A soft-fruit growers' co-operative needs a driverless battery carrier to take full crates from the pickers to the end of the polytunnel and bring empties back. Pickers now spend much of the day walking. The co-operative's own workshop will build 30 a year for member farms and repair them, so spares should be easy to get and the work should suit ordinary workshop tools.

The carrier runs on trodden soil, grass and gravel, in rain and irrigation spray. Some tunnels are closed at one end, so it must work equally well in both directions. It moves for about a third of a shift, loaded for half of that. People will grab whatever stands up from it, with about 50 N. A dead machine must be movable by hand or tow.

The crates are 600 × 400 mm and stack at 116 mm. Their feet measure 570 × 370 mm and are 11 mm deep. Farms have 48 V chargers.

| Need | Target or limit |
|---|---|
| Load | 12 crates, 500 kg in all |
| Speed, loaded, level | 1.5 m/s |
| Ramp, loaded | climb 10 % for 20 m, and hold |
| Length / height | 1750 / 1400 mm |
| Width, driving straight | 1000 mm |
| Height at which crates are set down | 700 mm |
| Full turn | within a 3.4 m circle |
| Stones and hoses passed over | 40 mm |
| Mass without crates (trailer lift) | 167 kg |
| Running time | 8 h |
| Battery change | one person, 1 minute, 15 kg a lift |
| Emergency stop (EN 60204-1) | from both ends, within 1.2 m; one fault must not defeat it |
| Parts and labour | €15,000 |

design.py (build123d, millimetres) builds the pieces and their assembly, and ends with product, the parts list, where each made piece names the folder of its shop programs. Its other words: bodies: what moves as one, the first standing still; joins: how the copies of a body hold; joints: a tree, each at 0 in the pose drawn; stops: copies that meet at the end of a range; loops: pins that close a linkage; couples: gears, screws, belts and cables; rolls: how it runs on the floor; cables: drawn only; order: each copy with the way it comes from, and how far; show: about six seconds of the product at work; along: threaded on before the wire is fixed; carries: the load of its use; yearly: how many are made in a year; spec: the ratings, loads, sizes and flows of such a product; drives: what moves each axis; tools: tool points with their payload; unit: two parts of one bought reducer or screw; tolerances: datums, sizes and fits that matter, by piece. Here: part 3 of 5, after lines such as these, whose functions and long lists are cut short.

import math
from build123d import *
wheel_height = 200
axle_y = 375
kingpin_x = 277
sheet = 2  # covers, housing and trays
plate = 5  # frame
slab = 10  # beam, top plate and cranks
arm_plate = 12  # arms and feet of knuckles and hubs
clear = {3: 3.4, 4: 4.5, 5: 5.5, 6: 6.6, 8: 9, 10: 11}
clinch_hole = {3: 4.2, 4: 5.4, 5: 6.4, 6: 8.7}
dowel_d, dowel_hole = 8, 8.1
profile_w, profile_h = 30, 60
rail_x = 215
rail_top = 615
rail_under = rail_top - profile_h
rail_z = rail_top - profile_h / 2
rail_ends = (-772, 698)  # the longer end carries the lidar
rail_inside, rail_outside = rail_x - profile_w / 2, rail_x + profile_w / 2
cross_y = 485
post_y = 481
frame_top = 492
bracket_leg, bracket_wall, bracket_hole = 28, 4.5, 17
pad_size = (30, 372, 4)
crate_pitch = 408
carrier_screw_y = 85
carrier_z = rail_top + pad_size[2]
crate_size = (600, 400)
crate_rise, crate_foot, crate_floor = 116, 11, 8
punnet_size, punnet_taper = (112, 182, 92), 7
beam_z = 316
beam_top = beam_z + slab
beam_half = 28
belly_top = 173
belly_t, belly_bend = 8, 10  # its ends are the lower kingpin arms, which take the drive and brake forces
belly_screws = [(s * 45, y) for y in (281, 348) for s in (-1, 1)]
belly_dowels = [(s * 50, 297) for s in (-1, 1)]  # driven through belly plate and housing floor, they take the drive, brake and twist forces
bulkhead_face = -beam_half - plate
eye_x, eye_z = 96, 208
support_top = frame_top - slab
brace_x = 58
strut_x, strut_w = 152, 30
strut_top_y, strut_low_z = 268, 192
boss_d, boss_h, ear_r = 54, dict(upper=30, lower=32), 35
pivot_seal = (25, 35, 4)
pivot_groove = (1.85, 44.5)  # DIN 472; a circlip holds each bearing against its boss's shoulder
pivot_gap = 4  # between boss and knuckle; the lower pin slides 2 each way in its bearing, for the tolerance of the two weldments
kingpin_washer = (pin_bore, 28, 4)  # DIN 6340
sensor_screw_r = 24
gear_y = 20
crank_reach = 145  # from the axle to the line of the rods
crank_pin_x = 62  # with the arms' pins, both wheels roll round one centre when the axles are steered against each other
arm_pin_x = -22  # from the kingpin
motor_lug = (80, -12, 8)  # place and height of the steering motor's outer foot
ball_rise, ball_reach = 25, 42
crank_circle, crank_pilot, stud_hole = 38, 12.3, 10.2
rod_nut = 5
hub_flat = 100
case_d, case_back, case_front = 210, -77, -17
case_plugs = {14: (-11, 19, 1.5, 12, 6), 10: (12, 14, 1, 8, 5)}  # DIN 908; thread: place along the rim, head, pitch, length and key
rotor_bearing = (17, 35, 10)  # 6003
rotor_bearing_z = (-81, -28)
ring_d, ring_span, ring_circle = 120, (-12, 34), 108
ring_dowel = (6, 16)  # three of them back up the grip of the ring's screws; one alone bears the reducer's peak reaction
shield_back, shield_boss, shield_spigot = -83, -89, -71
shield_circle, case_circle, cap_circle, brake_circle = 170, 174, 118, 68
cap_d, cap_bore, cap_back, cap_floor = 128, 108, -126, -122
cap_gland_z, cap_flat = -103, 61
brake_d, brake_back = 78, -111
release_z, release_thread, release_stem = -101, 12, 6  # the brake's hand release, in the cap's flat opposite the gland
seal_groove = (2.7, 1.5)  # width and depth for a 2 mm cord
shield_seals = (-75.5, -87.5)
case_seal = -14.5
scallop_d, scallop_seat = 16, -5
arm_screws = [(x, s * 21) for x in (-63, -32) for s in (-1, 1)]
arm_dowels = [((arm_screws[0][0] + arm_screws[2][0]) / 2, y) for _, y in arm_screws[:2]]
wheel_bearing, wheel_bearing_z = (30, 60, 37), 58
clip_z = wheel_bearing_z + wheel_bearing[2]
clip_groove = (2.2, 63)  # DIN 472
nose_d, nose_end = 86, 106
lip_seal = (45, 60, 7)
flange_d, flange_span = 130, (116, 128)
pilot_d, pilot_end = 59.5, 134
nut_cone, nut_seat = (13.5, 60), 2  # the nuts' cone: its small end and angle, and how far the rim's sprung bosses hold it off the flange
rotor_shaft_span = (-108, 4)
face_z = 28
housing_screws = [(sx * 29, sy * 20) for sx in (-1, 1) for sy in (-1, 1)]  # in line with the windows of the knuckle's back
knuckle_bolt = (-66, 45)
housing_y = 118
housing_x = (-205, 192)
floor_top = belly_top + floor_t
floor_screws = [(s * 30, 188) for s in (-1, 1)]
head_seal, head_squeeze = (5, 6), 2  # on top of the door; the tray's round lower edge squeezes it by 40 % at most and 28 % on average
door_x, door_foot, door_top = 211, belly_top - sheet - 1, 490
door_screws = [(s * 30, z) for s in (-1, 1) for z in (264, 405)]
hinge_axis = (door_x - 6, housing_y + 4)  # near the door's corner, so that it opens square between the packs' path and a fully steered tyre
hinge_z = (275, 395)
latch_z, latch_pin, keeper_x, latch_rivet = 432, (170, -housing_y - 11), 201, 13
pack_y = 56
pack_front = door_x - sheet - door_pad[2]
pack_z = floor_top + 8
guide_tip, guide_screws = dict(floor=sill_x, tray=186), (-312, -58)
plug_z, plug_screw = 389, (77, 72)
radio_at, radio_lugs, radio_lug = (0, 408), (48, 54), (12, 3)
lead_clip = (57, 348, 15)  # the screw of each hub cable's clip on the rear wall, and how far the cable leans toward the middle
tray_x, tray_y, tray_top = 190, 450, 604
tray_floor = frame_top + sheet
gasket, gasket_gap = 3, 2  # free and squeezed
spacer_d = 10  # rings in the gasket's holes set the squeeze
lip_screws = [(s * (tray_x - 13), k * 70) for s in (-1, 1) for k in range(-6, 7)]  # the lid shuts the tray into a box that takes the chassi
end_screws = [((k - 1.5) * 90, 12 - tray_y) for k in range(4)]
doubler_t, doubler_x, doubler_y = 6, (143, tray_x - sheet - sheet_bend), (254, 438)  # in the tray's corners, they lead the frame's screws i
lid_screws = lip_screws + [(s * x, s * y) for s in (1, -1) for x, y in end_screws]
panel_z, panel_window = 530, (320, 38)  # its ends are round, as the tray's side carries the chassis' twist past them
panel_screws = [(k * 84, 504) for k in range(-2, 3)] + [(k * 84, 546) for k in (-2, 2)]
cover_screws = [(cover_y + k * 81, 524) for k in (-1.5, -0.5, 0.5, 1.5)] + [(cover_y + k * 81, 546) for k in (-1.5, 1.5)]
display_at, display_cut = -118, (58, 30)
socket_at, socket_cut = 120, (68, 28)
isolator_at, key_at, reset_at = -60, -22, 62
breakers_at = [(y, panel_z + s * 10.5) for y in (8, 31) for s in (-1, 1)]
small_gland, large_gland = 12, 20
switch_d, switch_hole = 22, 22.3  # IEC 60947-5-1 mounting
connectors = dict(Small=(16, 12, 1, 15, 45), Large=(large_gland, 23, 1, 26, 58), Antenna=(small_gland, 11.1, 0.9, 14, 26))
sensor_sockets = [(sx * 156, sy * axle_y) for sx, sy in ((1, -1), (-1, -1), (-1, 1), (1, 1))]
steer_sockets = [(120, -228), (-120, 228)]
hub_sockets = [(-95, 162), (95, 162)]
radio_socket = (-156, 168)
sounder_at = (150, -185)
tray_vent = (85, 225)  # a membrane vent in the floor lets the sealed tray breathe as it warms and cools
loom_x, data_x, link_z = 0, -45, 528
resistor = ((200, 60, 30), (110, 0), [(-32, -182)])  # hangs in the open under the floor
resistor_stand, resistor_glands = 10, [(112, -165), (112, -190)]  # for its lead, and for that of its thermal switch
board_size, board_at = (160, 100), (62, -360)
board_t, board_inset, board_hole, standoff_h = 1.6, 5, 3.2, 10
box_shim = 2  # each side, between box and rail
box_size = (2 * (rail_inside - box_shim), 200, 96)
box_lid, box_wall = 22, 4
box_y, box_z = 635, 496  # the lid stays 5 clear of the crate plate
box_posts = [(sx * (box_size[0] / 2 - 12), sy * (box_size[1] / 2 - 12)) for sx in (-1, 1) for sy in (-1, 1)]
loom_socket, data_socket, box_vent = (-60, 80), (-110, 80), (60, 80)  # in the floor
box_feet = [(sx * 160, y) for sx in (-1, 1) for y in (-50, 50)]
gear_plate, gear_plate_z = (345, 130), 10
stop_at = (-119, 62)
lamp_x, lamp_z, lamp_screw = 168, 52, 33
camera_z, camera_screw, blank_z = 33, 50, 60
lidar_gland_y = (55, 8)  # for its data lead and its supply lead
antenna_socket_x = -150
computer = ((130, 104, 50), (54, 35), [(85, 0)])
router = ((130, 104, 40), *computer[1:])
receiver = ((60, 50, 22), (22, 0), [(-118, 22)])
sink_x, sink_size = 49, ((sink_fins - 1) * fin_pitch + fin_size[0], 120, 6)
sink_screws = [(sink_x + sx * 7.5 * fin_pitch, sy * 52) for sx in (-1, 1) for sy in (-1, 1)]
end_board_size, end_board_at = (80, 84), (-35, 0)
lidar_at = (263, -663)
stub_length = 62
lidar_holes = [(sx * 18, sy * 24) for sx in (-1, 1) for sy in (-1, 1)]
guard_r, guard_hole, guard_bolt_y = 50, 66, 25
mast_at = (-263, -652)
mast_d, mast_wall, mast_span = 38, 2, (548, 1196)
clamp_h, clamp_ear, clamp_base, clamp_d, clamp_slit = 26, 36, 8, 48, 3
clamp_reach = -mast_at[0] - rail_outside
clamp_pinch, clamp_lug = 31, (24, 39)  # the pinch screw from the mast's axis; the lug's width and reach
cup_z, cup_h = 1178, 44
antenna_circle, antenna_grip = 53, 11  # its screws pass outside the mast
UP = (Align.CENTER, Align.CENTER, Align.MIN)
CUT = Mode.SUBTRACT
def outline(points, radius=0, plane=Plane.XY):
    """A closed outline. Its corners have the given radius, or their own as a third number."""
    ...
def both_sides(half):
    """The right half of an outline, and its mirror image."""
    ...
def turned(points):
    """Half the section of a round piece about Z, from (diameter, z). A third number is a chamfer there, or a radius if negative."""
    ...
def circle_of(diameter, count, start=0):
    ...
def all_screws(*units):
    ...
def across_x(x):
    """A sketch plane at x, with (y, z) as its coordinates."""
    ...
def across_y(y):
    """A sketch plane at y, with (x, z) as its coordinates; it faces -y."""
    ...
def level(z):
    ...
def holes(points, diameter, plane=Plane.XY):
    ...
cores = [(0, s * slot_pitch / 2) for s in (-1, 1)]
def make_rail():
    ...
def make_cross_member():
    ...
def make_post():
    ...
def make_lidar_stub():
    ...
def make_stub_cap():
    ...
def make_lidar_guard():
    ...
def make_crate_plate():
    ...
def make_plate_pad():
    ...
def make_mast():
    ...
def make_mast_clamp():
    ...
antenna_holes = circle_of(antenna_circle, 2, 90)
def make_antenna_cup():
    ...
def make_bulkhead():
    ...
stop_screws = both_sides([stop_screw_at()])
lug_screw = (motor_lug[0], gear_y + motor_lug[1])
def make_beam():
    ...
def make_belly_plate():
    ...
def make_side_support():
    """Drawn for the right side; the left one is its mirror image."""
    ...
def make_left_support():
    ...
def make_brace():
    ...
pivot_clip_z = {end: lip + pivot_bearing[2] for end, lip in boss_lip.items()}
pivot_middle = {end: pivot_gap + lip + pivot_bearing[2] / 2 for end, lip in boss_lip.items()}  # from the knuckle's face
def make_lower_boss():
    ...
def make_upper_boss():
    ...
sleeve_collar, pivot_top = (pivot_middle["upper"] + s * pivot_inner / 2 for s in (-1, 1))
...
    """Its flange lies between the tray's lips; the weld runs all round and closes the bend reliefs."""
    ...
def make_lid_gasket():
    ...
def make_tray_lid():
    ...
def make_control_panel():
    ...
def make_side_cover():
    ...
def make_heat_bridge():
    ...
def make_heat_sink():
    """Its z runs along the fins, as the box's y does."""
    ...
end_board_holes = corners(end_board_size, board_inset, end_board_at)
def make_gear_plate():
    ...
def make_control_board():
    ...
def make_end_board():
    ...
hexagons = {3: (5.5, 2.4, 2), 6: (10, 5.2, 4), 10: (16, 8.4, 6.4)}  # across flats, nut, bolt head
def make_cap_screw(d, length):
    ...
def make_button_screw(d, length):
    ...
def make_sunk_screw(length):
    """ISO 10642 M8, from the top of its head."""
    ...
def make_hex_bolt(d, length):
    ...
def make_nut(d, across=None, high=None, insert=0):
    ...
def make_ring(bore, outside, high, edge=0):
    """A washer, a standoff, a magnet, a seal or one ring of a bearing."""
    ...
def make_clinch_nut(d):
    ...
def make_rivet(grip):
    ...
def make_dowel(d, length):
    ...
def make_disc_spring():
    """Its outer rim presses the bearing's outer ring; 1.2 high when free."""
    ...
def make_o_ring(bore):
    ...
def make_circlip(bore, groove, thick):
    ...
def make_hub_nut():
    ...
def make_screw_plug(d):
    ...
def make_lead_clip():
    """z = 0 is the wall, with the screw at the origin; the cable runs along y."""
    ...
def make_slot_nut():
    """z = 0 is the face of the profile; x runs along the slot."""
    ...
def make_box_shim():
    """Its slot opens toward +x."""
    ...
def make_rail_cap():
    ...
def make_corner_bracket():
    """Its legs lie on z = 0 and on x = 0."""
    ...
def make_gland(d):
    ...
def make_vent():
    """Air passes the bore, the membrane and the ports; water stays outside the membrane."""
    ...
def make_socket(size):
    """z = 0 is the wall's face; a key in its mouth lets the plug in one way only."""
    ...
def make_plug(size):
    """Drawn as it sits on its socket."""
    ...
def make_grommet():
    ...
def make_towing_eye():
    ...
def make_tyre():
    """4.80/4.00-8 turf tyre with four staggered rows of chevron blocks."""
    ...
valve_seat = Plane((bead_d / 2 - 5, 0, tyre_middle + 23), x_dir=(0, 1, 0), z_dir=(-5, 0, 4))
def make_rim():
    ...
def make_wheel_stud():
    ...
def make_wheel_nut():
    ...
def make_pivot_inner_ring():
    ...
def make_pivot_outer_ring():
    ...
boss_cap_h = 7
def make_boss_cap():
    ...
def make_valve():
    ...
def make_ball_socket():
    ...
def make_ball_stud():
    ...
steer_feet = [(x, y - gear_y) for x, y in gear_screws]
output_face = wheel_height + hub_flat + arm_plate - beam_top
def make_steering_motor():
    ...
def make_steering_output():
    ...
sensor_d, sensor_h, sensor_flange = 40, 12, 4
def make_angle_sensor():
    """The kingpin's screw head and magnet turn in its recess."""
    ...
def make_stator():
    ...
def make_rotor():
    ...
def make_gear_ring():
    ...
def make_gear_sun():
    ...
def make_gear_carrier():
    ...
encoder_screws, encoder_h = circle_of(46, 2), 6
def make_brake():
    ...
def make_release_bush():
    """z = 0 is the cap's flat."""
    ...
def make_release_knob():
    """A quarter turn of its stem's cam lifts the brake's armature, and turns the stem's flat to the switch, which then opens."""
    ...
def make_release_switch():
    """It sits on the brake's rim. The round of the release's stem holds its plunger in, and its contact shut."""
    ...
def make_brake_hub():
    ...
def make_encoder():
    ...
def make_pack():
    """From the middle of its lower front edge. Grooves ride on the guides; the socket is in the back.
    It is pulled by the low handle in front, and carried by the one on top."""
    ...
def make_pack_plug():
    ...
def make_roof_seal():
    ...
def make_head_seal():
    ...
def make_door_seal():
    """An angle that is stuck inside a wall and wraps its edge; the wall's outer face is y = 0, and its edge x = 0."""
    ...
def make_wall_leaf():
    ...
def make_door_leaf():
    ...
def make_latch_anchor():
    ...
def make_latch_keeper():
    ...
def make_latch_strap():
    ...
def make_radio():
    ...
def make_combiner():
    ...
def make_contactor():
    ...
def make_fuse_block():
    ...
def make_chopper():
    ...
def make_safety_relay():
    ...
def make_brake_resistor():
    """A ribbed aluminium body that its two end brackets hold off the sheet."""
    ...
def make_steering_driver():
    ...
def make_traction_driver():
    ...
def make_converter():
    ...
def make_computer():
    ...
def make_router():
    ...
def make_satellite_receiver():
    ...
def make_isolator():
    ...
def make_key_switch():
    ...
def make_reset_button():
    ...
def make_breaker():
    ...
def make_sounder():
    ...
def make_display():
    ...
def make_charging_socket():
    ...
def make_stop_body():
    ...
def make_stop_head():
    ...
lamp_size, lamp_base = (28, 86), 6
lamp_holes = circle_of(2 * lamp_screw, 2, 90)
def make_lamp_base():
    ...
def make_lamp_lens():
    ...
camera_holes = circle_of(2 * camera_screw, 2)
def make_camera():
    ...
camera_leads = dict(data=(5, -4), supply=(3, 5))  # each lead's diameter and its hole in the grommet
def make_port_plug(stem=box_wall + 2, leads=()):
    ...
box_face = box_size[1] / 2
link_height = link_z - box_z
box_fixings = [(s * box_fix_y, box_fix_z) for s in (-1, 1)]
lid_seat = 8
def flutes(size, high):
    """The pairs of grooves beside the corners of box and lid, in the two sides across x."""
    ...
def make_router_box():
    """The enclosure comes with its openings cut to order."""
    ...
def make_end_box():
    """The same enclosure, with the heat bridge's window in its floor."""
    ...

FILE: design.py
def make_box_lid():
    long, wide, _ = box_size
    with BuildPart() as lid:
        with BuildSketch():
            RectangleRounded(long, wide, 9)
        extrude(amount=box_lid)
        chamfer(lid.edges().group_by(Axis.Z)[-1], 2.5)
        chamfer(lid.edges().group_by(Axis.Z)[0], 1)
        with BuildSketch():
            RectangleRounded(long - 2 * box_wall, wide - 2 * box_wall, 5)
            add(holes(box_posts, 18), mode=CUT)
        extrude(amount=box_lid - box_wall, mode=CUT)
        with BuildSketch(level(box_lid)):  # a seat and a curved groove round each screw
            for d, mode in ((62, Mode.ADD), (56, CUT), (46, Mode.ADD)):
                add(holes(box_posts, d), mode=mode)
        extrude(amount=-1, mode=CUT)
        add([flutes((long, wide), box_lid), flutes((wide, long), box_lid).rotate(Axis.Z, 90)], mode=CUT)
        with Locations(*[(x, y, box_lid) for x, y in box_posts]):
            CounterBoreHole(clear[4] / 2, 5.5, box_lid - lid_seat)
    return lid.part


lidar_size, lidar_collar, lidar_plug = (65, 28), 39, (12, 13)


def make_lidar():
    side, high = lidar_size
    with BuildPart() as lidar:
        with BuildSketch():
            RectangleRounded(side, side, 3)
        extrude(amount=high)
        with Locations((0, 0, 5)), GridLocations(side, 6.5, 2, 9):
            Box(14, 3.5, high, align=UP, mode=CUT)
        revolve(turned([(0, high - 2), (58, high - 2), (58, high + 3), (52, high + 5), (52, lidar_collar, 1.5), (0, lidar_collar)]))
        extrude(holes([(0, lidar_plug[1])], 14, across_y(side / 2)), -lidar_plug[0])
        extrude(holes(lidar_holes, 3), 6, mode=CUT)
    return lidar.part


def make_lidar_dome():
    with BuildPart() as dome:
        revolve(turned([(0, lidar_collar), (45, lidar_collar), (45, lidar_collar + 22, -20), (0, lidar_collar + 22)]))
    return dome.part


def make_antenna():
    with BuildPart() as antenna:
        revolve(turned([(0, 0), (64, 0), (69, 3), (69, 7), (68, 7.5), (68, 19, -5), (0, 22)]))
        extrude(holes(antenna_holes, 3), 7, mode=CUT)
    return antenna.part


def make_mast_plug():
    bore, way = mast_d - 2 * mast_wall + 0.1, 10  # the antenna lead's SMA plug passes
    with BuildPart() as plug:
        revolve(turned([(way, -4), (mast_d, -4, 1.5), (mast_d, 0), (bore, 0), (bore, 12, 1), (bore - 5, 12), (bore - 5, -1), (way, -1)]))
    return plug.part


def punnet_body(inset, low, high):
    """The punnet's tapered shape between two heights, less an inset."""
    wide, long, top = punnet_size
    with BuildPart() as body:
        for z in (low, high):
            less = 2 * (inset + 4 + (top - z) * math.tan(math.radians(punnet_taper)))
            with BuildSketch(level(z)):
                RectangleRounded(wide - less, long - less, 14 - inset)
        loft()
    return body.part


def make_punnet():
    wide, long, top = punnet_size
    with BuildPart() as punnet:
        add(punnet_body(0, 0, top))
        with BuildSketch(level(top)):
            RectangleRounded(wide, long, 17)
        extrude(amount=-1.5)
        add(punnet_body(1, 1, top), mode=CUT)
    return punnet.part


def make_fruit():
    """The fill of one punnet, with its top layer of strawberries."""
    fill = 66
    berry = revolve(turned([(0, -17), (22, -17, -8), (36, -4, -16), (26, 12, -20), (8, 23, -3), (0, 23)]))
    with BuildPart() as fruit:
        add(punnet_body(1.2, 1, fill))
        for k in range(8):
            with Locations(Pos((-1) ** k * 22, (k - 3.5) * 16.5, fill + 5 + k % 3 * 3) * Rot(Z=100 * k) * Rot(X=65)):
                add(berry)
    return fruit.part


def make_crate():
    """600 x 400 soft-fruit crate. Its foot nests in the crate below."""
    (long, wide), wall, inset, top = crate_size, 3, 10, crate_foot + crate_rise
    dip, dip_x = top - 21, 232
    with BuildPart() as crate:
        for grow, z, high in ((0, crate_foot, wall), (0, top - wall, wall), (-inset, crate_foot, crate_rise)):
            with BuildSketch(level(z)):
                RectangleRounded(long + 2 * grow, wide + 2 * grow, 24 + grow)
                RectangleRounded(long - 2 * (inset + wall), wide - 2 * (inset + wall), 11, mode=CUT)
            extrude(amount=high)
        with BuildSketch():
            RectangleRounded(long - 30, wide - 30, 12)
            RectangleRounded(long - 38, wide - 38, 8, mode=CUT)
        extrude(amount=crate_foot + wall)
        with BuildSketch(level(crate_foot)):
            RectangleRounded(long - 2 * inset, wide - 2 * inset, 14)
            RectangleRounded(long - 38, wide - 38, 8, mode=CUT)
        extrude(amount=wall)
        with BuildSketch(level(crate_floor - wall)):
            RectangleRounded(long - 34, wide - 34, 10)
            with GridLocations(22, 116, 24, 3):
                Rectangle(11, 100, mode=CUT)
        extrude(amount=wall)
        ribs = [(x, 0, wall, crate_rise) for x in (-256, 256)] + [(x, 0, wall, dip - crate_foot) for x in (-84, 84)] + [(0, z - crate_foot, 512, wall) for z in (54, 90)]
        for s in (-1, 1):
            with BuildSketch(across_y(s * (wide - inset - 1) / 2)):
                for x, z, rib_w, rib_h in ribs:
                    with Locations((x, crate_foot + z)):
                        Rectangle(rib_w, rib_h, align=(Align.CENTER, Align.MIN))
                add(outline(both_sides([(dip_x + 2, dip - wall), (dip_x + 24, top)])))
            extrude(amount=inset / 2, both=True)
            with BuildSketch(across_x(s * (long - inset - 1) / 2)):
                with Locations(*[(y, crate_foot) for y in (-156, -60, 60, 156)]):
                    Rectangle(wall, crate_rise, align=(Align.CENTER, Align.MIN))
                with Locations((0, 78)), GridLocations(216, 46, 2, 2):
                    Rectangle(96, wall)
                with Locations((0, 101)):
                    SlotOverall(108, 38)
            extrude(amount=inset / 2, both=True)
            with Locations(*[Pos(s * (long / 2 - 11), k * (wide / 2 - 11), crate_foot) * Rot(Z=s * k * 45) for k in (-1, 1)]):
                Box(10, wall, crate_rise, align=UP)
        with BuildSketch(Plane.XZ):
            add(outline(both_sides([(dip_x, dip), (dip_x + 21, top + 1)])))
            with Locations((0, 55.5)), GridLocations(170, 35, 3, 2), GridLocations(13, 0, 12, 1):
                Rectangle(6.5, 28)
        extrude(amount=wide, both=True, mode=CUT)
        with BuildSketch(Plane.YZ):
            with Locations((0, 56)), GridLocations(216, 42, 2, 2), GridLocations(14, 0, 6, 1):
                Rectangle(7, 33)
            with Locations((0, 113)), GridLocations(216, 0, 2, 1), GridLocations(44, 0, 2, 1):
                Rectangle(34, 11)
            with Locations((0, 101)):
                SlotOverall(100, 30)
        extrude(amount=long, both=True, mode=CUT)
    return crate.part


# ================================================================ Where each copy stands
X, Y, Z = Vector(1, 0, 0), Vector(0, 1, 0), Vector(0, 0, 1)
WHOLE = {"robot": Location()}
ENDS = {"front": Location(), "rear": Rot(Z=180)}
AXLES = {end: turn * Pos(Y=-axle_y) for end, turn in ENDS.items()}
BOXES = {end: turn * Pos(0, -box_y, box_z) for end, turn in ENDS.items()}
CORNERS = {"front right": ("front", 1), "front left": ("front", -1), "rear left": ("rear", 1), "rear right": ("rear", -1)}  # end, and side of that end's axle
KINGPINS = {name: AXLES[end] * Pos(s * kingpin_x, 0, wheel_height) * Rot(Z=90 - 90 * s) for name, (end, s) in CORNERS.items()}
KNUCKLES = {name: AXLES[end] * Pos(s * kingpin_x, 0, wheel_height) * Rot(Y=90 - 90 * s) for name, (end, s) in CORNERS.items()}
HUBS = {name: knuckle * Rot(Y=90) for name, knuckle in KNUCKLES.items()}
WHEELS = {name: hub * Rot(Z={"front right": -24, "rear right": -90}.get(name, 0)) for name, hub in HUBS.items()}
FREE, DRIVEN = ["front right", "front left"], ["rear left", "rear right"]

DRIVES = {name: HUBS[name] for name in DRIVEN}
RELEASES = {name: hub * Pos(0, -cap_flat, release_z) * Rot(X=90) for name, hub in DRIVES.items()}
PACKS = {end: Pos(pack_front, s * pack_y, pack_z) for end, s in zip(ENDS, (-1, 1))}
copies = {}  # piece: [(place, station, body)]


def at(x, y, z, up=Z, along=None):
    """A place whose z axis is up, and whose x axis is along."""
    return Location(Plane((x, y, z), x_dir=along or (Y if abs(Vector(up).X) > 0.9 else X), z_dir=up))


def on(points, z, up=Z):
    return [at(x, y, z, up) for x, y in points]


def place(piece, stations, *spots, body="frame"):
    for name, station in stations.items():
        for spot in spots or [Location()]:
            copies.setdefault(piece, []).append((station * spot, name, body.format(name, end=name.split()[0])))


def fasten(screw, nut, stations, grip, *spots):
    """Screws, and the nuts or washers that stand a grip below their heads."""
    place(screw, stations, *[spot * Pos(Z=grip) for spot in spots])
    place(nut, stations, *spots)


def only(stations, names):
    return {name: stations[name] for name in names}


# Battery housing
for name in ("Housing floor", "Front wall", "Rear wall", "Back panel"):
    place(name, WHOLE)
strut_feet = [at(sx * strut_x, s * (housing_y - sheet), strut_low_z, -s * Y) for s in (-1, 1) for sx in (-1, 1)]
place("Housing nut", WHOLE, *on(belly_nuts, floor_top), *strut_feet, *on(housing_bolts, frame_top - sheet, -Z))
place("Back nut", WHOLE, *[at(housing_x[0] + sheet, y, z, X) for y, z in back_screws], *[at(x, housing_y - sheet, z, -Y) for x, z in clip_screws])
place("Back screw", WHOLE, *[at(housing_x[0] - sheet, y, z, -X) for y, z in back_screws + floor_screws])
place("Roof seal", WHOLE, Pos(roof_x, 0, frame_top))
place("Pack plug", WHOLE, *[at(housing_x[0], s * pack_y, plug_z, X, s * Y) for s in (-1, 1)])
place("Plug screw", WHOLE, *[at(housing_x[0] - sheet, y, z, -X) for y, z in plug_screws])
place("Radio", WHOLE, at(housing_x[0] - sheet, *radio_at, -X))
place("Radio screw", WHOLE, *[at(housing_x[0] - sheet - radio_lug[1], y, z, -X) for y, z in radio_screws])
place("Radio nut", WHOLE, *[at(housing_x[0], y, z, X) for y, z in radio_screws])
CLIPS = [at(x, housing_y, z, Y, (s * X).rotate(Axis.Y, s * lead_clip[2])) for s, (x, z) in zip((-1, 1), clip_screws)]
place("Lead clip", WHOLE, *CLIPS)
place("Clip screw", WHOLE, *[clip * Pos(Z=sheet) for clip in CLIPS])
for name, z, up, under in (("floor", floor_top, Z, belly_top), ("tray", frame_top, -Z, tray_floor)):
    place("Pack guide", {name: Location()}, *[at(guide_tip[name], s * pack_y, z, up) for s in (-1, 1)])
    place("Guide screw", {name: Location()}, *on(guide_holes[name], under, -up))
place("Pack", PACKS, body="{} pack")
place("Door", WHOLE, body="door")
place("Door pad", WHOLE, body="door")
place("Head seal", WHOLE, Pos(tray_x - head_squeeze, 0, door_top), body="door")
place("Door seal", WHOLE, *[at(housing_x[1], s * housing_y, sum(seal_span) / 2, s * Z) for s in (-1, 1)])
place("Door screw", WHOLE, *[at(door_x, y, z, X) for y, z in door_screws], body="door")
place("Wall leaf", WHOLE, *[Pos(*hinge_axis, z) for z in hinge_z])
place("Door leaf", WHOLE, *[Pos(*hinge_axis, z) for z in hinge_z], body="door")
place("Latch anchor", WHOLE, at(latch_pin[0], -housing_y, latch_z, -Y))
place("Latch strap", WHOLE, at(latch_pin[0], -housing_y, latch_z, -Y), body="latch")
place("Latch keeper", WHOLE, at(keeper_x, -housing_y, latch_z, -Y), body="door")
for body, hinges, latches in zip(("frame", "door"), hinge_holes, latch_holes):
    place("Rivet", {f"{body} hinge": Location()}, *[at(x, housing_y + sheet, z, Y) for x, z in hinges], body=body)
    place("Rivet", {f"{body} latch": Location()}, *[at(x, -housing_y - sheet, z, -Y) for x, z in latches], body=body)

# Axle frames and kingpins
upper, lower = Pos(Z=hub_flat + arm_plate), Rot(X=180) * Pos(Z=hub_flat + arm_plate)
for name in ("Bulkhead", "Beam", "Belly plate", "Side support", "Left support", "Top plate"):
    place(name, AXLES)
place("Brace", AXLES, Pos(X=-brace_x), Pos(X=brace_x))
place("Upper boss", KINGPINS, upper * Pos(Z=pivot_gap))
place("Lower boss", KINGPINS, lower * Pos(Z=pivot_gap))
place("Belly screw", AXLES, *on(belly_screws, belly_top - belly_t, -Z))
place("Belly dowel", AXLES, *on(belly_dowels, belly_top - belly_t))
place("Top plate screw", AXLES, *on(top_screws, frame_top))
place("Top plate nut", AXLES, *on(top_screws, support_top - plate, -Z))
place("Towing eye", AXLES, *[at(s * eye_x, bulkhead_face, eye_z, -Y) for s in (-1, 1)])
place("Eye nut", AXLES, *[at(s * eye_x, -beam_half, eye_z, Y) for s in (-1, 1)])
place("Strut", ENDS, Pos(X=-strut_x), Pos(X=strut_x))
place("Strut screw", ENDS, *[at(s * strut_x, -housing_y - plate, strut_low_z, -Y) for s in (-1, 1)])
pivots = [upper * Pos(Z=pivot_middle["upper"]), lower * Pos(Z=pivot_middle["lower"])]
kingpin_head = pivot_top + kingpin_washer[2]
place("Pivot outer ring", KINGPINS, *pivots)
place("Pivot inner ring", KINGPINS, *pivots, body="{} knuckle")
for name, end, z in (("Pivot circlip", upper, pivot_clip_z["upper"]), ("Angle sensor", upper, boss_h["upper"]),
                     ("Pivot seal", lower, 0), ("Pivot circlip", lower, pivot_clip_z["lower"]), ("Boss cap", lower, boss_h["lower"] - boss_cap_h)):
    place(name, KINGPINS, end * Pos(Z=pivot_gap + z))
for name, end, z in (("Pivot sleeve", upper, 0), ("Kingpin washer", upper, pivot_top), ("Kingpin screw", upper, kingpin_head), ("Kingpin magnet", upper, kingpin_head + hexagons[10][2]),
                     ("Lower pin", lower, 0), ("Pin screw", lower, pin_screw_seat)):
    place(name, KINGPINS, end * Pos(Z=z), body="{} knuckle")
place("Sensor screw", KINGPINS, *[upper * spot for spot in on(circle_of(2 * sensor_screw_r, 2, 90), pivot_gap + boss_h["upper"] + sensor_flange)])

# Knuckles, hubs and wheels
ARMS = dict(zip(CORNERS, ("Knuckle top", "Left knuckle top", "Hub arm", "Right hub arm")))
ROD_ENDS = (("LH ball socket", "LH ball stud", "LH rod nut"), ("Ball socket", "Ball stud", "Rod nut"))  # at the crank, and at the arm
for corner, (end, side) in CORNERS.items():
    upright, rod = only(KINGPINS, [corner]), {corner: AXLES[end] * Pos(0, crank_reach, wheel_height + hub_flat + arm_plate) * Rot(Z=90 - 90 * side)}
    place(ARMS[corner], upright, upper * Pos(Z=-arm_plate), body="{} knuckle")
    place("Knuckle foot" if corner in FREE else "Hub foot", upright, lower * Pos(Z=-arm_plate), body="{} knuckle")
    if corner in FREE:
        bolt = at(case_back + plate, side * knuckle_bolt[0], knuckle_bolt[1], X)
        place("Knuckle back", upright, body="{} knuckle")
        place("Knuckle face", upright, body="{} knuckle")
        place("Knuckle bolt", upright, bolt * Pos(Z=-plate) * Rot(X=180), body="{} knuckle")
        place("Knuckle nut", upright, bolt, body="{} knuckle")
    inner, outer = Pos(X=crank_pin_x), Pos(X=kingpin_x + arm_pin_x) * Rot(Z=180)
    place("Track rod", rod, at(crank_pin_x + ball_reach + rod_nut, 0, ball_rise, X), body="{} rod")
    for (socket, stud, nut), joint, grip, owner in zip(ROD_ENDS, (inner, outer), (slab, arm_plate), ("{end} crank", "{} knuckle")):
        place(socket, rod, joint, body="{} rod")
        place(stud, rod, joint, body=owner)
        place(nut, rod, joint * at(ball_reach, 0, ball_rise, X), body="{} rod")
        place("Ball nut", rod, joint * at(0, 0, -grip, -Z), body=owner)
place("Bearing housing", only(HUBS, FREE), body="{} knuckle")
place("Housing screw", only(HUBS, FREE), *on(housing_screws, face_z, -Z), body="{} knuckle")
for name, z in (("Wheel outer ring", wheel_bearing_z), ("Circlip", clip_z), ("Lip seal", nose_end - lip_seal[2])):
    place(name, HUBS, Pos(Z=z), body="{} knuckle")
for name, z in (("Wheel inner ring", wheel_bearing_z), ("Wheel shaft", 0), ("Wheel flange", 0), ("Shaft nut", pilot_end), ("Rim", 0), ("Tyre", 0)):
    place(name, WHEELS, Pos(Z=z), body="{} wheel")
place("Valve", WHEELS, valve_seat.location, body="{} wheel")
place("Wheel stud", WHEELS, *on(studs, flange_span[0], -Z), body="{} wheel")
place("Wheel nut", WHEELS, *on(studs, flange_span[1] + nut_seat), body="{} wheel")
for name in ("Motor case", "Gear case", "End shield", "Brake cap", "Stator", "Gear ring", "Brake", "Release switch", "Encoder"):
    place(name, DRIVES, body="{} knuckle")
for name in ("Rotor shaft", "Rotor", "Gear sun", "Brake hub"):
    place(name, DRIVES, body="{} rotor")
place("Gear carrier", only(WHEELS, DRIVEN), body="{} wheel")
place("Encoder magnet", DRIVES, at(0, 0, rotor_shaft_span[0], -Z), body="{} rotor")
for name, z in zip(("Shield", "Web"), rotor_bearing_z):
    place(f"{name} outer ring", DRIVES, Pos(Z=z), body="{} knuckle")
    place(f"{name} inner ring", DRIVES, Pos(Z=z), body="{} rotor")
place("Disc spring", DRIVES, Pos(Z=spring_seat), body="{} knuckle")
for name, z in zip(("Shield O-ring", "Cap O-ring", "Case O-ring"), (*shield_seals, case_seal)):
    place(name, DRIVES, Pos(Z=z + seal_groove[0] / 2), body="{} knuckle")
for name, spots in (("Shield screw", on(circle_of(shield_circle, 6), shield_back, -Z)), ("Case screw", on(circle_of(case_circle, 8), scallop_seat)), ("Ring screw", on(circle_of(ring_circle, 6), ring_span[1])),
                    ("Cap screw", on(circle_of(cap_circle, 4, 45), cap_back, -Z)), ("Brake screw", on(brake_screws, brake_back, -Z)), ("Encoder screw", on(encoder_screws, brake_back - encoder_h, -Z)),
                    ("Arm screw", [at(s * (hub_flat + arm_plate), y, z, s * X) for s in (-1, 1) for z, y in arm_screws]), ("Ring dowel", on(ring_dowels, ring_span[0] - ring_dowel[1] / 2)),
                    ("Arm dowel", [at(s * (hub_flat - 8), y, z, s * X) for s in (-1, 1) for z, y in arm_dowels]), ("Hub gland", [at(0, cap_flat, cap_gland_z, Y)])):
    place(name, DRIVES, *spots, body="{} knuckle")
CASE_PLUGS = dict(zip(("Large case plug", "Small case plug"), case_plugs))
for name, d in CASE_PLUGS.items():
    place(name, DRIVES, case_plug_plane.location * Pos(X=case_plugs[d][0]), body="{} knuckle")
place("Release bush", RELEASES, body="{} knuckle")
place("Release knob", RELEASES, body="{} release")

# Steering drives
GEARS = {end: axle * Pos(0, gear_y, beam_top) for end, axle in AXLES.items()}
place("Steering motor", GEARS)
place("Motor screw", GEARS, *on(steer_feet, -slab, -Z))
place("Lug screw", AXLES, *on([lug_screw], beam_top + motor_lug[2]))
place("Stop screw", AXLES, *on(stop_screws, beam_z, -Z))
place("Steering output", GEARS, body="{} crank")
place("Crank", GEARS, Pos(Z=output_face - slab), body="{} crank")
place("Crank screw", GEARS, *on(circle_of(crank_circle, 4, 45), output_face - slab, -Z), body="{} crank")


# Power tray
def glands(size, stations, wall, *spots):
    place(f"{size} gland", stations, *spots)
    place(f"{size} gland nut", stations, *[spot * at(0, 0, -wall, -Z) for spot in spots])


def sockets(size, stations, wall, *spots):
    place(f"{size} socket", stations, *spots)
    place(f"{size} plug", stations, *spots)
    place({"Small": "Socket nut", "Large": "Large gland nut", "Antenna": "Small gland nut"}[size], stations, *[spot * at(0, 0, -wall, -Z) for spot in spots])


def vents(stations, wall, spot):
    place("Vent", stations, spot)
    place("Small gland nut", stations, spot * at(0, 0, -wall, -Z))


def on_panel(y, z=panel_z):
    return at(tray_x + sheet, y, z, X)


place("Power tray", WHOLE)
place("Tray end", ENDS)
place("Lid gasket", WHOLE, Pos(Z=tray_top + (gasket_gap - gasket) / 2))
place("Lid spacer", WHOLE, *on(lid_screws, tray_top))
place("Tray lid", WHOLE, Pos(Z=tray_top + gasket_gap))
place("Lid screw", WHOLE, *on(lid_screws, tray_top + gasket_gap + sheet))
place("Tray end nut", ENDS, *on(end_screws, tray_top - sheet, -Z))
place("Lid nut", WHOLE, *on(lip_screws, tray_top - sheet, -Z))
place("Tray nut", WHOLE, *[at(tray_x - sheet, y, z, -X) for y, z in panel_screws], *[at(sheet - tray_x, y, z, X) for y, z in cover_screws])
place("Tray doubler", WHOLE, *[turn * Pos(Z=tray_floor + doubler_t / 2) * Rot(Y=over) for turn in ENDS.values() for over in (0, 180)])
place("Tray screw", WHOLE, *on(housing_bolts, tray_floor))
place("Frame screw", WHOLE, *on(frame_bolts, tray_floor + doubler_t))
place("Strut top screw", WHOLE, *on(strut_bolts, tray_floor + doubler_t))
place("Strut nut", WHOLE, *on(strut_bolts, frame_top - plate, -Z))
place("Grommet", WHOLE, *on(pack_leads, frame_top))
for name, unit in tray_units.items():
    place(name, WHOLE, *on(unit[2], tray_floor))
place("Brake resistor", WHOLE, *on(resistor[2], frame_top, -Z))
place("Unit screw", WHOLE, *on(all_screws(*tray_units.values()), frame_top, -Z))
place("Unit screw", {"resistor": Location()}, *on(all_screws(resistor), tray_floor))
place("Standoff", WHOLE, *on(board_holes, frame_top))
place("Control board", WHOLE, Pos(*board_at, frame_top + standoff_h))
place("Board screw", WHOLE, *on(board_holes, frame_top + standoff_h + board_t))
glands("Small", WHOLE, sheet, *on(resistor_glands, frame_top, -Z), *[turn * at(data_x, -tray_y, link_z, -Y) for turn in ENDS.values()])
glands("Large", WHOLE, sheet, *[turn * at(loom_x, -tray_y, link_z, -Y) for turn in ENDS.values()])
sockets("Small", WHOLE, sheet + doubler_t, *on(sensor_sockets, frame_top, -Z))
sockets("Small", WHOLE, sheet, at(*radio_socket, frame_top, -Z))
sockets("Large", WHOLE, sheet, *on(steer_sockets + hub_sockets, frame_top, -Z))
vents(WHOLE, sheet, at(*tray_vent, frame_top, -Z))
place("Sounder", WHOLE, at(*sounder_at, frame_top, -Z))
place("Sounder nut", WHOLE, at(*sounder_at, tray_floor))
place("Control panel", WHOLE)
place("Side cover", WHOLE)
place("Panel screw", WHOLE, *[on_panel(y, z) for y, z in panel_screws], *[at(-tray_x - sheet, y, z, -X) for y, z in cover_screws])
place("Display", WHOLE, on_panel(display_at))
place("Charging socket", WHOLE, on_panel(socket_at))
for name, y in (("Isolator", isolator_at), ("Key switch", key_at), ("Reset button", reset_at)):
    place(name, WHOLE, on_panel(y))
    place("Switch nut", WHOLE, at(tray_x, y, panel_z, -X))
place("Breaker", WHOLE, *[on_panel(y, z) for y, z in breakers_at])
place("Breaker nut", WHOLE, *[at(tray_x, y, z, -X) for y, z in breakers_at])

# Deck
slot_z = [rail_z + y for _, y in cores]
stacks = [k * crate_pitch for k in (-1, 0, 1)]
place("Rail", ENDS, at(rail_x, 0, rail_z, Y, -X))
place("Rail cap", ENDS, *[at(rail_x, y, rail_z, s * Y) for y, s in zip(rail_ends, (-1, 1))])
place("Cross member", ENDS, at(-rail_inside, -cross_y, rail_z, X, -Z) * Rot(Z=90))
fasten("Cross screw", "Cross washer", ENDS, 2, *[at(s * rail_outside, -cross_y, z, s * X) for s in (-1, 1) for z in slot_z])
place("Post", ENDS, *[Pos(s * rail_x, -post_y, frame_top) for s in (-1, 1)])
place("Post screw", AXLES, *on(post_screws, support_top, -Z))
for sx in (-1, 1):
    for sy in (-1, 1):
        x, y = sx * rail_x, -post_y + sy * profile_h / 2
        place("Corner bracket", ENDS, at(x, y, rail_under, -Z, sy * Y))
        fasten("Bracket screw", "Slot nut", ENDS, bracket_wall, at(x, y + sy * bracket_hole, rail_under, -Z, -Y), at(x, y, rail_under - bracket_hole, sy * Y, -Z))
place("Plate pad", WHOLE, *[Pos(s * rail_x, y, rail_top) for y in stacks for s in (-1, 1)])
place("Crate plate", WHOLE, *[Pos(0, y, carrier_z) for y in stacks])
fasten("Plate screw", "Slot nut", WHOLE, pad_size[2] + sheet, *[at(s * rail_x, y + k * carrier_screw_y, rail_top, Z, -Y) for y in stacks for s in (-1, 1) for k in (-1, 1)])
for y in stacks:
    for k in range(4):
        place("Red crate" if y > 0 and k > 1 else "Green crate", {f"{y} {k}": Pos(0, y, carrier_z + sheet + k * crate_rise)})
    punnets = [Pos(i * (punnet_size[0] + 1), y + j * (punnet_size[1] + 1) / 2, carrier_z + sheet + 3 * crate_rise + crate_floor) * Rot(Z=180 * (i % 2)) for i in range(-2, 3) for j in (-1, 1)]
    for name in ("Punnet", "Fruit"):
        place(name, {f"{y} 3": Location()}, *punnets)

# Lidars and masts
STUBS = {end: turn * at(rail_outside, lidar_at[1], slot_z[0], X, -Z) for end, turn in ENDS.items()}
LIDARS = {end: turn * Pos(*lidar_at, slot_z[0] + profile_w / 2) for end, turn in ENDS.items()}
MASTS = {end: turn * Pos(*mast_at) * Rot(Z=90) for end, turn in ENDS.items()}
CUPS = {end: turn * Pos(*mast_at, cup_z) for end, turn in ENDS.items()}
place("Lidar stub", STUBS)
place("Stub cap", STUBS, Pos(Z=stub_length))
fasten("Stub screw", "Slot nut", STUBS, stub_length, *[at(x, y, 0, Z, -Y) for x, y in cores])
place("Lidar", LIDARS)
place("Lidar dome", LIDARS)
place("Lidar screw", LIDARS, *on(lidar_holes, -profile_w, -Z))
place("Lidar guard", ENDS, Pos(*lidar_at, rail_top))
fasten("Guard screw", "Slot nut", ENDS, plate, *[at(rail_x, lidar_at[1] + s * guard_bolt_y, rail_top, Z, -Y) for s in (-1, 1)])
place("Mast clamp", MASTS, *[Pos(Z=z - clamp_h / 2) for z in slot_z])
fasten("Clamp screw", "Slot nut", MASTS, clamp_base, *[at(s * clamp_ear, -clamp_reach, z, Y, -X) for z in slot_z for s in (-1, 1)])
place("Pinch screw", MASTS, *[at(clamp_lug[0] / 2, clamp_pinch, z, X) for z in slot_z])
place("Mast", MASTS, Pos(Z=mast_span[0]))
place("Mast plug", MASTS, Pos(Z=mast_span[0]))
place("Antenna cup", CUPS)
place("Antenna", CUPS, Pos(Z=cup_h))
place("Antenna screw", CUPS, *on(antenna_holes, cup_h - antenna_grip, -Z))

# End boxes
gear_top = gear_plate_z + sheet
lamps = [at(s * lamp_x, -box_face, lamp_z, -Y) for s in (-1, 1)]
FRONT, REAR = (only(BOXES, [end]) for end in ENDS)
BOX_OF = dict(front="End box", rear="Router box")
for end, name in BOX_OF.items():
    place(name, only(BOXES, [end]))
place("Box lid", BOXES, Pos(Z=box_size[2]))
place("Box lid screw", BOXES, *on(box_posts, box_size[2] + lid_seat))
box_seats = [at(s * rail_inside, y, z, -s * X, -Y) for s in (-1, 1) for y, z in box_fixings]
fasten("Box screw", "Slot nut", BOXES, box_shim + box_wall + 1.6, *box_seats)
place("Box washer", BOXES, *[seat * Pos(Z=box_shim + box_wall) for seat in box_seats])
place("Box shim", BOXES, *[at(s * rail_inside, y, z, -s * X, Z) for s in (-1, 1) for y, z in box_fixings])
for name in ("Stop body", "Stop head"):
    place(name, BOXES, at(stop_at[0], -box_face, stop_at[1], -Y))
place("Stop nut", BOXES, at(stop_at[0], box_wall - box_face, stop_at[1], Y))
place("Lamp base", BOXES, *lamps)
place("Lamp lens", BOXES, *lamps)
place("Lamp screw", BOXES, *[lamp * spot for lamp in lamps for spot in on(lamp_holes, lamp_base)])
place("Lamp nut", BOXES, *[lamp * spot for lamp in lamps for spot in on(lamp_holes, -box_wall, -Z)])
place("Camera", BOXES, at(0, -box_face, camera_z, -Y))
place("Camera screw", BOXES, *[at(x, box_wall - box_face, camera_z, Y) for x, _ in camera_holes])
place("Camera grommet", BOXES, at(0, box_wall - box_face, camera_z, Y))
place("Port plug", BOXES, at(0, -box_face, blank_z, -Y))
glands("Small", BOXES, box_wall, *[at(box_size[0] / 2, y, link_height, X) for y in lidar_gland_y])
sockets("Large", BOXES, box_wall, at(*loom_socket, 0, -Z))
sockets("Small", BOXES, box_wall, at(*data_socket, 0, -Z))
sockets("Antenna", BOXES, box_wall, at(antenna_socket_x, box_face, link_height, Y))
vents(BOXES, box_wall, at(*box_vent, 0, -Z))
place("Gear plate", BOXES, Pos(Z=gear_plate_z))
place("Gear plate screw", BOXES, *on(box_feet, gear_top))
place("Computer", FRONT, *on(computer[2], gear_top))
place("Heat bridge", FRONT, *on(computer[2], 0))
place("Heat sink", FRONT, Pos(sink_x, 0, -sink_size[2]) * Rot(X=-90))
place("Sink screw", FRONT, *on(sink_screws, box_wall))
place("Computer screw", FRONT, *on(all_screws(computer), -sink_size[2], -Z))
place("Router", REAR, *on(router[2], gear_top))
place("Satellite receiver", BOXES, *on(receiver[2], gear_top))
place("Unit screw", BOXES, *on(all_screws(receiver), gear_plate_z, -Z))
place("Unit screw", REAR, *on(all_screws(router), gear_plate_z, -Z))
place("Standoff", BOXES, *on(end_board_holes, gear_plate_z))
place("End board", BOXES, Pos(*end_board_at, gear_plate_z + standoff_h))
place("Board screw", BOXES, *on(end_board_holes, gear_plate_z + standoff_h + board_t))


def every(piece, shape):
    return [spot * shape for spot, _, _ in copies[piece]]


if __name__ == "__main__":
    crate = make_crate()
    assembly = Compound(children=[
        *every("Housing floor", make_housing_floor()),  # Housing floor
        *every("Front wall", make_front_wall()),  # Front wall
        *every("Rear wall", make_rear_wall()),  # Rear wall
        *every("Back panel", make_back_panel()),  # Back panel
        *every("Door", make_door()),  # Door
        *every("Power tray", make_power_tray()),  # Power tray
        *every("Tray end", make_tray_end()),  # Tray end
        *every("Tray lid", make_tray_lid()),  # Tray lid
        *every("Bulkhead", make_bulkhead()),  # Bulkhead
        *every("Belly plate", make_belly_plate()),  # Belly plate
        *every("Side support", make_side_support()),  # Side support
        *every("Left support", make_left_support()),  # Left support
        *every("Brace", make_brace()),  # Brace
        *every("Strut", make_strut()),  # Strut
        *every("Knuckle back", make_knuckle_back()),  # Knuckle back
        *every("Beam", make_beam()),  # Beam
        *every("Upper boss", make_upper_boss()),  # Upper boss
        *every("Lower boss", make_lower_boss()),  # Lower boss
        *every("Knuckle top", make_knuckle_top()),  # Knuckle top
        *every("Left knuckle top", make_left_knuckle_top()),  # Left knuckle top
        *every("Knuckle foot", make_knuckle_foot()),  # Knuckle foot
        *every("Knuckle face", make_knuckle_face()),  # Knuckle face
        *every("Hub arm", make_hub_arm()),  # Hub arm
        *every("Right hub arm", make_right_hub_arm()),  # Right hub arm
        *every("Hub foot", make_hub_foot()),  # Hub foot
        *every("Crank", make_crank()),  # Crank
        *every("Track rod", make_track_rod()),  # Track rod
        *every("Pivot sleeve", make_pivot_sleeve()),  # Pivot sleeve
        *every("Lower pin", make_lower_pin()),  # Lower pin
        *every("Wheel shaft", make_wheel_shaft()),  # Wheel shaft
        *every("Rotor shaft", make_rotor_shaft()),  # Rotor shaft
        *every("Wheel flange", make_wheel_flange()),  # Wheel flange
        *every("Motor case", make_motor_case()),  # Motor case
        *every("Gear case", make_gear_case()),  # Gear case
        *every("End shield", make_end_shield()),  # End shield
        *every("Brake cap", make_brake_cap()),  # Brake cap
        *every("Mast clamp", make_mast_clamp()),  # Mast clamp
        *every("Bearing housing", make_bearing_housing()),  # Bearing housing
        *every("Top plate", make_top_plate()),  # Top plate
        *every("Rail", make_rail()),  # Rail
        *every("Cross member", make_cross_member()),  # Cross member
        *every("Post", make_post()),  # Post
        *every("Lidar stub", make_lidar_stub()),  # Lidar stub
        *every("Mast", make_mast()),  # Mast
        *every("Crate plate", make_crate_plate()),  # Crate plate
        *every("Lidar guard", make_lidar_guard()),  # Lidar guard
        *every("Control panel", make_control_panel()),  # Control panel
        *every("Gear plate", make_gear_plate()),  # Gear plate
        *every("Plate pad", make_plate_pad()),  # Plate pad
        *every("Pack guide", make_pack_guide()),  # Pack guide
        *every("Door pad", make_door_pad()),  # Door pad
        *every("Antenna cup", make_antenna_cup()),  # Antenna cup
        *every("Stub cap", make_stub_cap()),  # Stub cap
        *every("Lid gasket", make_lid_gasket()),  # Lid gasket
        *every("Control board", make_control_board()),  # Control board
        *every("End board", make_end_board()),  # End board
        *every("Tray doubler", make_tray_doubler()),  # Tray doubler
        *every("Side cover", make_side_cover()),  # Side cover
        *every("Heat bridge", make_heat_bridge()),  # Heat bridge
        *every("Heat sink", make_heat_sink()),  # Heat sink
        *every("Tyre", make_tyre()),  # Tyre
        *every("Rim", make_rim()),  # Rim
        *every("Valve", make_valve()),  # Valve
        *every("Stator", make_stator()),  # Stator
        *every("Rotor", make_rotor()),  # Rotor
        *every("Gear ring", make_gear_ring()),  # Gear ring
        *every("Gear sun", make_gear_sun()),  # Gear sun
        *every("Gear carrier", make_gear_carrier()),  # Gear carrier
        *every("Brake", make_brake()),  # Brake
        *every("Brake hub", make_brake_hub()),  # Brake hub
        *every("Release bush", make_release_bush()),  # Release bush
        *every("Release knob", make_release_knob()),  # Release knob
        *every("Release switch", make_release_switch()),  # Release switch
        *every("Encoder", make_encoder()),  # Encoder
        *every("Circlip", make_circlip(53, clip_groove[1], 2)),  # Circlip
        *every("Pivot circlip", make_circlip(36.3, pivot_groove[1], 1.75)),  # Pivot circlip
        *every("Steering motor", make_steering_motor()),  # Steering motor
        *every("Steering output", make_steering_output()),  # Steering output
        *every("Ball socket", make_ball_socket()),  # Ball socket

        *every("Ball stud", make_ball_stud()),  # Ball stud
        *every("LH ball socket", make_ball_socket()),  # LH ball socket
        *every("LH ball stud", make_ball_stud()),  # LH ball stud
        *every("Angle sensor", make_angle_sensor()),  # Angle sensor
        *every("Towing eye", make_towing_eye()),  # Towing eye
        *every("Pack", make_pack()),  # Pack
        *every("Pack plug", make_pack_plug()),  # Pack plug
        *every("Roof seal", make_roof_seal()),  # Roof seal
        *every("Head seal", make_head_seal()),  # Head seal
        *every("Door seal", make_door_seal()),  # Door seal
        *every("Lead clip", make_lead_clip()),  # Lead clip
        *every("Wall leaf", make_wall_leaf()),  # Wall leaf
        *every("Door leaf", make_door_leaf()),  # Door leaf
        *every("Latch anchor", make_latch_anchor()),  # Latch anchor
        *every("Latch strap", make_latch_strap()),  # Latch strap
        *every("Latch keeper", make_latch_keeper()),  # Latch keeper
        *every("Radio", make_radio()),  # Radio
        *every("Combiner", make_combiner()),  # Combiner
        *every("Contactor", make_contactor()),  # Contactor
        *every("Fuse block", make_fuse_block()),  # Fuse block
        *every("Chopper", make_chopper()),  # Chopper
        *every("Brake resistor", make_brake_resistor()),  # Brake resistor
        *every("Safety relay", make_safety_relay()),  # Safety relay
        *every("Steering driver", make_steering_driver()),  # Steering driver
        *every("Traction driver", make_traction_driver()),  # Traction driver
        *every("Converter", make_converter()),  # Converter
        *every("Sounder", make_sounder()),  # Sounder
        *every("Display", make_display()),  # Display
        *every("Charging socket", make_charging_socket()),  # Charging socket
        *every("Isolator", make_isolator()),  # Isolator
        *every("Key switch", make_key_switch()),  # Key switch
        *every("Reset button", make_reset_button()),  # Reset button
        *every("Breaker", make_breaker()),  # Breaker
        *every("Grommet", make_grommet()),  # Grommet
        *every("End box", make_end_box()),  # End box
        *every("Router box", make_router_box()),  # Router box
        *every("Box lid", make_box_lid()),  # Box lid
        *every("Stop body", make_stop_body()),  # Stop body
        *every("Stop head", make_stop_head()),  # Stop head
        *every("Lamp base", make_lamp_base()),  # Lamp base
        *every("Lamp lens", make_lamp_lens()),  # Lamp lens
        *every("Camera", make_camera()),  # Camera
        *every("Port plug", make_port_plug()),  # Port plug
        *every("Computer", make_computer()),  # Computer
        *every("Router", make_router()),  # Router
        *every("Satellite receiver", make_satellite_receiver()),  # Satellite receiver
        *every("Lidar", make_lidar()),  # Lidar
        *every("Lidar dome", make_lidar_dome()),  # Lidar dome
        *every("Antenna", make_antenna()),  # Antenna
        *every("Mast plug", make_mast_plug()),  # Mast plug
        *every("Corner bracket", make_corner_bracket()),  # Corner bracket
        *every("Rail cap", make_rail_cap()),  # Rail cap
        *every("Slot nut", make_slot_nut()),  # Slot nut
        *every("Box shim", make_box_shim()),  # Box shim
        *every("Punnet", make_punnet()),  # Punnet
        *every("Fruit", make_fruit()),  # Fruit
        *every("Green crate", crate),  # Green crate
        *every("Red crate", crate),  # Red crate
        *every("Lip seal", make_ring(*lip_seal, 0.4)),  # Lip seal
        *every("Wheel inner ring", make_ring(wheel_bearing[0], 46, wheel_bearing[2], 0.6)),  # Wheel inner ring
        *every("Wheel outer ring", make_ring(46.2, *wheel_bearing[1:], 0.6)),  # Wheel outer ring
        *every("Pivot inner ring", make_pivot_inner_ring()),  # Pivot inner ring
        *every("Pivot outer ring", make_pivot_outer_ring()),  # Pivot outer ring
        *every("Pivot seal", make_ring(*pivot_seal, 0.4)),  # Pivot seal
        *every("Boss cap", make_boss_cap()),  # Boss cap
        *every("Shield inner ring", make_ring(rotor_bearing[0], 22.8, rotor_bearing[2], 0.3)),  # Shield inner ring
        *every("Shield outer ring", make_ring(23, *rotor_bearing[1:], 0.3)),  # Shield outer ring
        *every("Web inner ring", make_ring(rotor_bearing[0], 22.8, rotor_bearing[2], 0.3)),  # Web inner ring
        *every("Web outer ring", make_ring(23, *rotor_bearing[1:], 0.3)),  # Web outer ring
        *every("Small gland", make_gland(small_gland)),  # Small gland
        *every("Large gland", make_gland(large_gland)),  # Large gland
        *every("Hub gland", make_gland(large_gland)),  # Hub gland
        *every("Vent", make_vent()),  # Vent
        *every("Small socket", make_socket("Small")),  # Small socket
        *every("Small plug", make_plug("Small")),  # Small plug
        *every("Large socket", make_socket("Large")),  # Large socket
        *every("Large plug", make_plug("Large")),  # Large plug
        *every("Antenna socket", make_socket("Antenna")),  # Antenna socket
        *every("Antenna plug", make_plug("Antenna")),  # Antenna plug
        *every("Socket nut", make_nut(connectors["Small"][0], 20, 4)),  # Socket nut
        *every("Small gland nut", make_nut(small_gland, 15, 4)),  # Small gland nut
        *every("Breaker nut", make_nut(small_gland, 15, 4)),  # Breaker nut
        *every("Large gland nut", make_nut(large_gland, 24, 4)),  # Large gland nut
        *every("Switch nut", make_nut(switch_d, 27, 5)),  # Switch nut
        *every("Sounder nut", make_nut(switch_d, 27, 5)),  # Sounder nut
        *every("Stop nut", make_nut(switch_d, 27, 5)),  # Stop nut
        *every("Disc spring", make_disc_spring()),  # Disc spring
        *every("Camera grommet", make_port_plug(box_wall, camera_leads.values())),  # Camera grommet
        *every("Lid spacer", make_ring(5.3, spacer_d, gasket_gap)),  # Lid spacer
        *every("Cross washer", make_ring(8.4, 24, 2)),  # Cross washer
        *every("Box washer", make_ring(6.4, 18, 1.6)),  # Box washer
        *every("Tray screw", make_button_screw(6, 10)),  # Tray screw
        *every("Frame screw", make_button_screw(8, 20)),  # Frame screw
        *every("Strut top screw", make_button_screw(6, 25)),  # Strut top screw
        *every("Guide screw", make_button_screw(5, 14)),  # Guide screw
        *every("Unit screw", make_button_screw(4, 8)),  # Unit screw
        *every("Panel screw", make_button_screw(4, 8)),  # Panel screw
        *every("Lid screw", make_button_screw(5, 10)),  # Lid screw
        *every("Camera screw", make_button_screw(4, 12)),  # Camera screw
        *every("Sink screw", make_button_screw(4, 10)),  # Sink screw
        *every("Computer screw", make_button_screw(4, 25)),  # Computer screw
        *every("Board screw", make_button_screw(3, 6)),  # Board screw
        *every("Encoder screw", make_button_screw(3, 10)),  # Encoder screw
        *every("Lamp screw", make_button_screw(3, 16)),  # Lamp screw
        *every("Sensor screw", make_cap_screw(3, 10)),  # Sensor screw
        *every("Antenna screw", make_cap_screw(3, 16)),  # Antenna screw
        *every("Lidar screw", make_cap_screw(3, 35)),  # Lidar screw
        *every("Back screw", make_button_screw(4, 8)),  # Back screw
        *every("Radio screw", make_button_screw(4, 10)),  # Radio screw
        *every("Clip screw", make_button_screw(4, 8)),  # Clip screw
        *every("Gear plate screw", make_button_screw(4, 8)),  # Gear plate screw
        *every("Box lid screw", make_cap_screw(4, 16)),  # Box lid screw
        *every("Brake screw", make_cap_screw(4, 30)),  # Brake screw
        *every("Cap screw", make_cap_screw(5, 50)),  # Cap screw
        *every("Door screw", make_button_screw(5, 12)),  # Door screw
        *every("Plug screw", make_button_screw(6, 12)),  # Plug screw
        *every("Shield screw", make_cap_screw(5, 16)),  # Shield screw
        *every("Ring screw", make_cap_screw(5, 55)),  # Ring screw
        *every("Belly screw", make_button_screw(6, 16)),  # Belly screw
        *every("Strut screw", make_button_screw(6, 12)),  # Strut screw
        *every("Bracket screw", make_button_screw(6, 12)),  # Bracket screw
        *every("Plate screw", make_button_screw(6, 12)),  # Plate screw
        *every("Box screw", make_button_screw(6, 16)),  # Box screw
        *every("Guard screw", make_cap_screw(6, 12)),  # Guard screw
        *every("Clamp screw", make_cap_screw(6, 16)),  # Clamp screw
        *every("Case screw", make_cap_screw(6, 25)),  # Case screw
        *every("Pinch screw", make_cap_screw(6, 25)),  # Pinch screw
        *every("Top plate screw", make_cap_screw(6, 25)),  # Top plate screw
        *every("Stub screw", make_cap_screw(6, 70)),  # Stub screw
        *every("Motor screw", make_sunk_screw(20)),  # Motor screw
        *every("Lug screw", make_button_screw(8, 16)),  # Lug screw
        *every("Crank screw", make_cap_screw(8, 20)),  # Crank screw
        *every("Housing screw", make_cap_screw(8, 20)),  # Housing screw
        *every("Arm screw", make_sunk_screw(25)),  # Arm screw
        *every("Post screw", make_button_screw(8, 25)),  # Post screw
        *every("Cross screw", make_button_screw(8, 45)),  # Cross screw
        *every("Kingpin screw", make_hex_bolt(10, 40)),  # Kingpin screw
        *every("Pin screw", make_cap_screw(10, 30)),  # Pin screw
        *every("Stop screw", make_cap_screw(10, 10)),  # Stop screw
        *every("Knuckle bolt", make_hex_bolt(10, 25)),  # Knuckle bolt
        *every("Wheel stud", make_wheel_stud()),  # Wheel stud
        *every("Large case plug", make_screw_plug(CASE_PLUGS["Large case plug"])),  # Large case plug
        *every("Small case plug", make_screw_plug(CASE_PLUGS["Small case plug"])),  # Small case plug
        *every("Lamp nut", make_nut(3, insert=1.6)),  # Lamp nut
        *every("Top plate nut", make_nut(6, insert=1.8)),  # Top plate nut
        *every("Strut nut", make_nut(6, insert=1.8)),  # Strut nut
        *every("Arm dowel", make_dowel(dowel_d, 16)),  # Arm dowel
        *every("Belly dowel", make_dowel(dowel_d, 14)),  # Belly dowel
        *every("Ring dowel", make_dowel(*ring_dowel)),  # Ring dowel
        *every("Wheel nut", make_wheel_nut()),  # Wheel nut
        *every("Rod nut", make_nut(10, high=rod_nut)),  # Rod nut
        *every("LH rod nut", make_nut(10, high=rod_nut)),  # LH rod nut
        *every("Ball nut", make_nut(10, insert=3)),  # Ball nut
        *every("Eye nut", make_nut(10, insert=3)),  # Eye nut
        *every("Knuckle nut", make_nut(10, insert=3)),  # Knuckle nut
        *every("Shaft nut", make_hub_nut()),  # Shaft nut
        *every("Kingpin washer", make_ring(*kingpin_washer)),  # Kingpin washer
        *every("Back nut", make_clinch_nut(4)),  # Back nut
        *every("Radio nut", make_clinch_nut(4)),  # Radio nut
        *every("Tray nut", make_clinch_nut(4)),  # Tray nut
        *every("Lid nut", make_clinch_nut(5)),  # Lid nut
        *every("Tray end nut", make_clinch_nut(5)),  # Tray end nut
        *every("Housing nut", make_clinch_nut(6)),  # Housing nut
        *every("Standoff", make_ring(3, clinch_hole[3], standoff_h)),  # Standoff
        *every("Rivet", make_rivet(2 * sheet)),  # Rivet
        *every("Encoder magnet", make_ring(0, 10, 3, 0.2)),  # Encoder magnet
        *every("Kingpin magnet", make_ring(0, 14, 3, 0.2)),  # Kingpin magnet
        *every("Shield O-ring", make_o_ring(136.5)),  # Shield O-ring
        *every("Cap O-ring", make_o_ring(104.5)),  # Cap O-ring
        *every("Case O-ring", make_o_ring(146.5)),  # Case O-ring
    ])
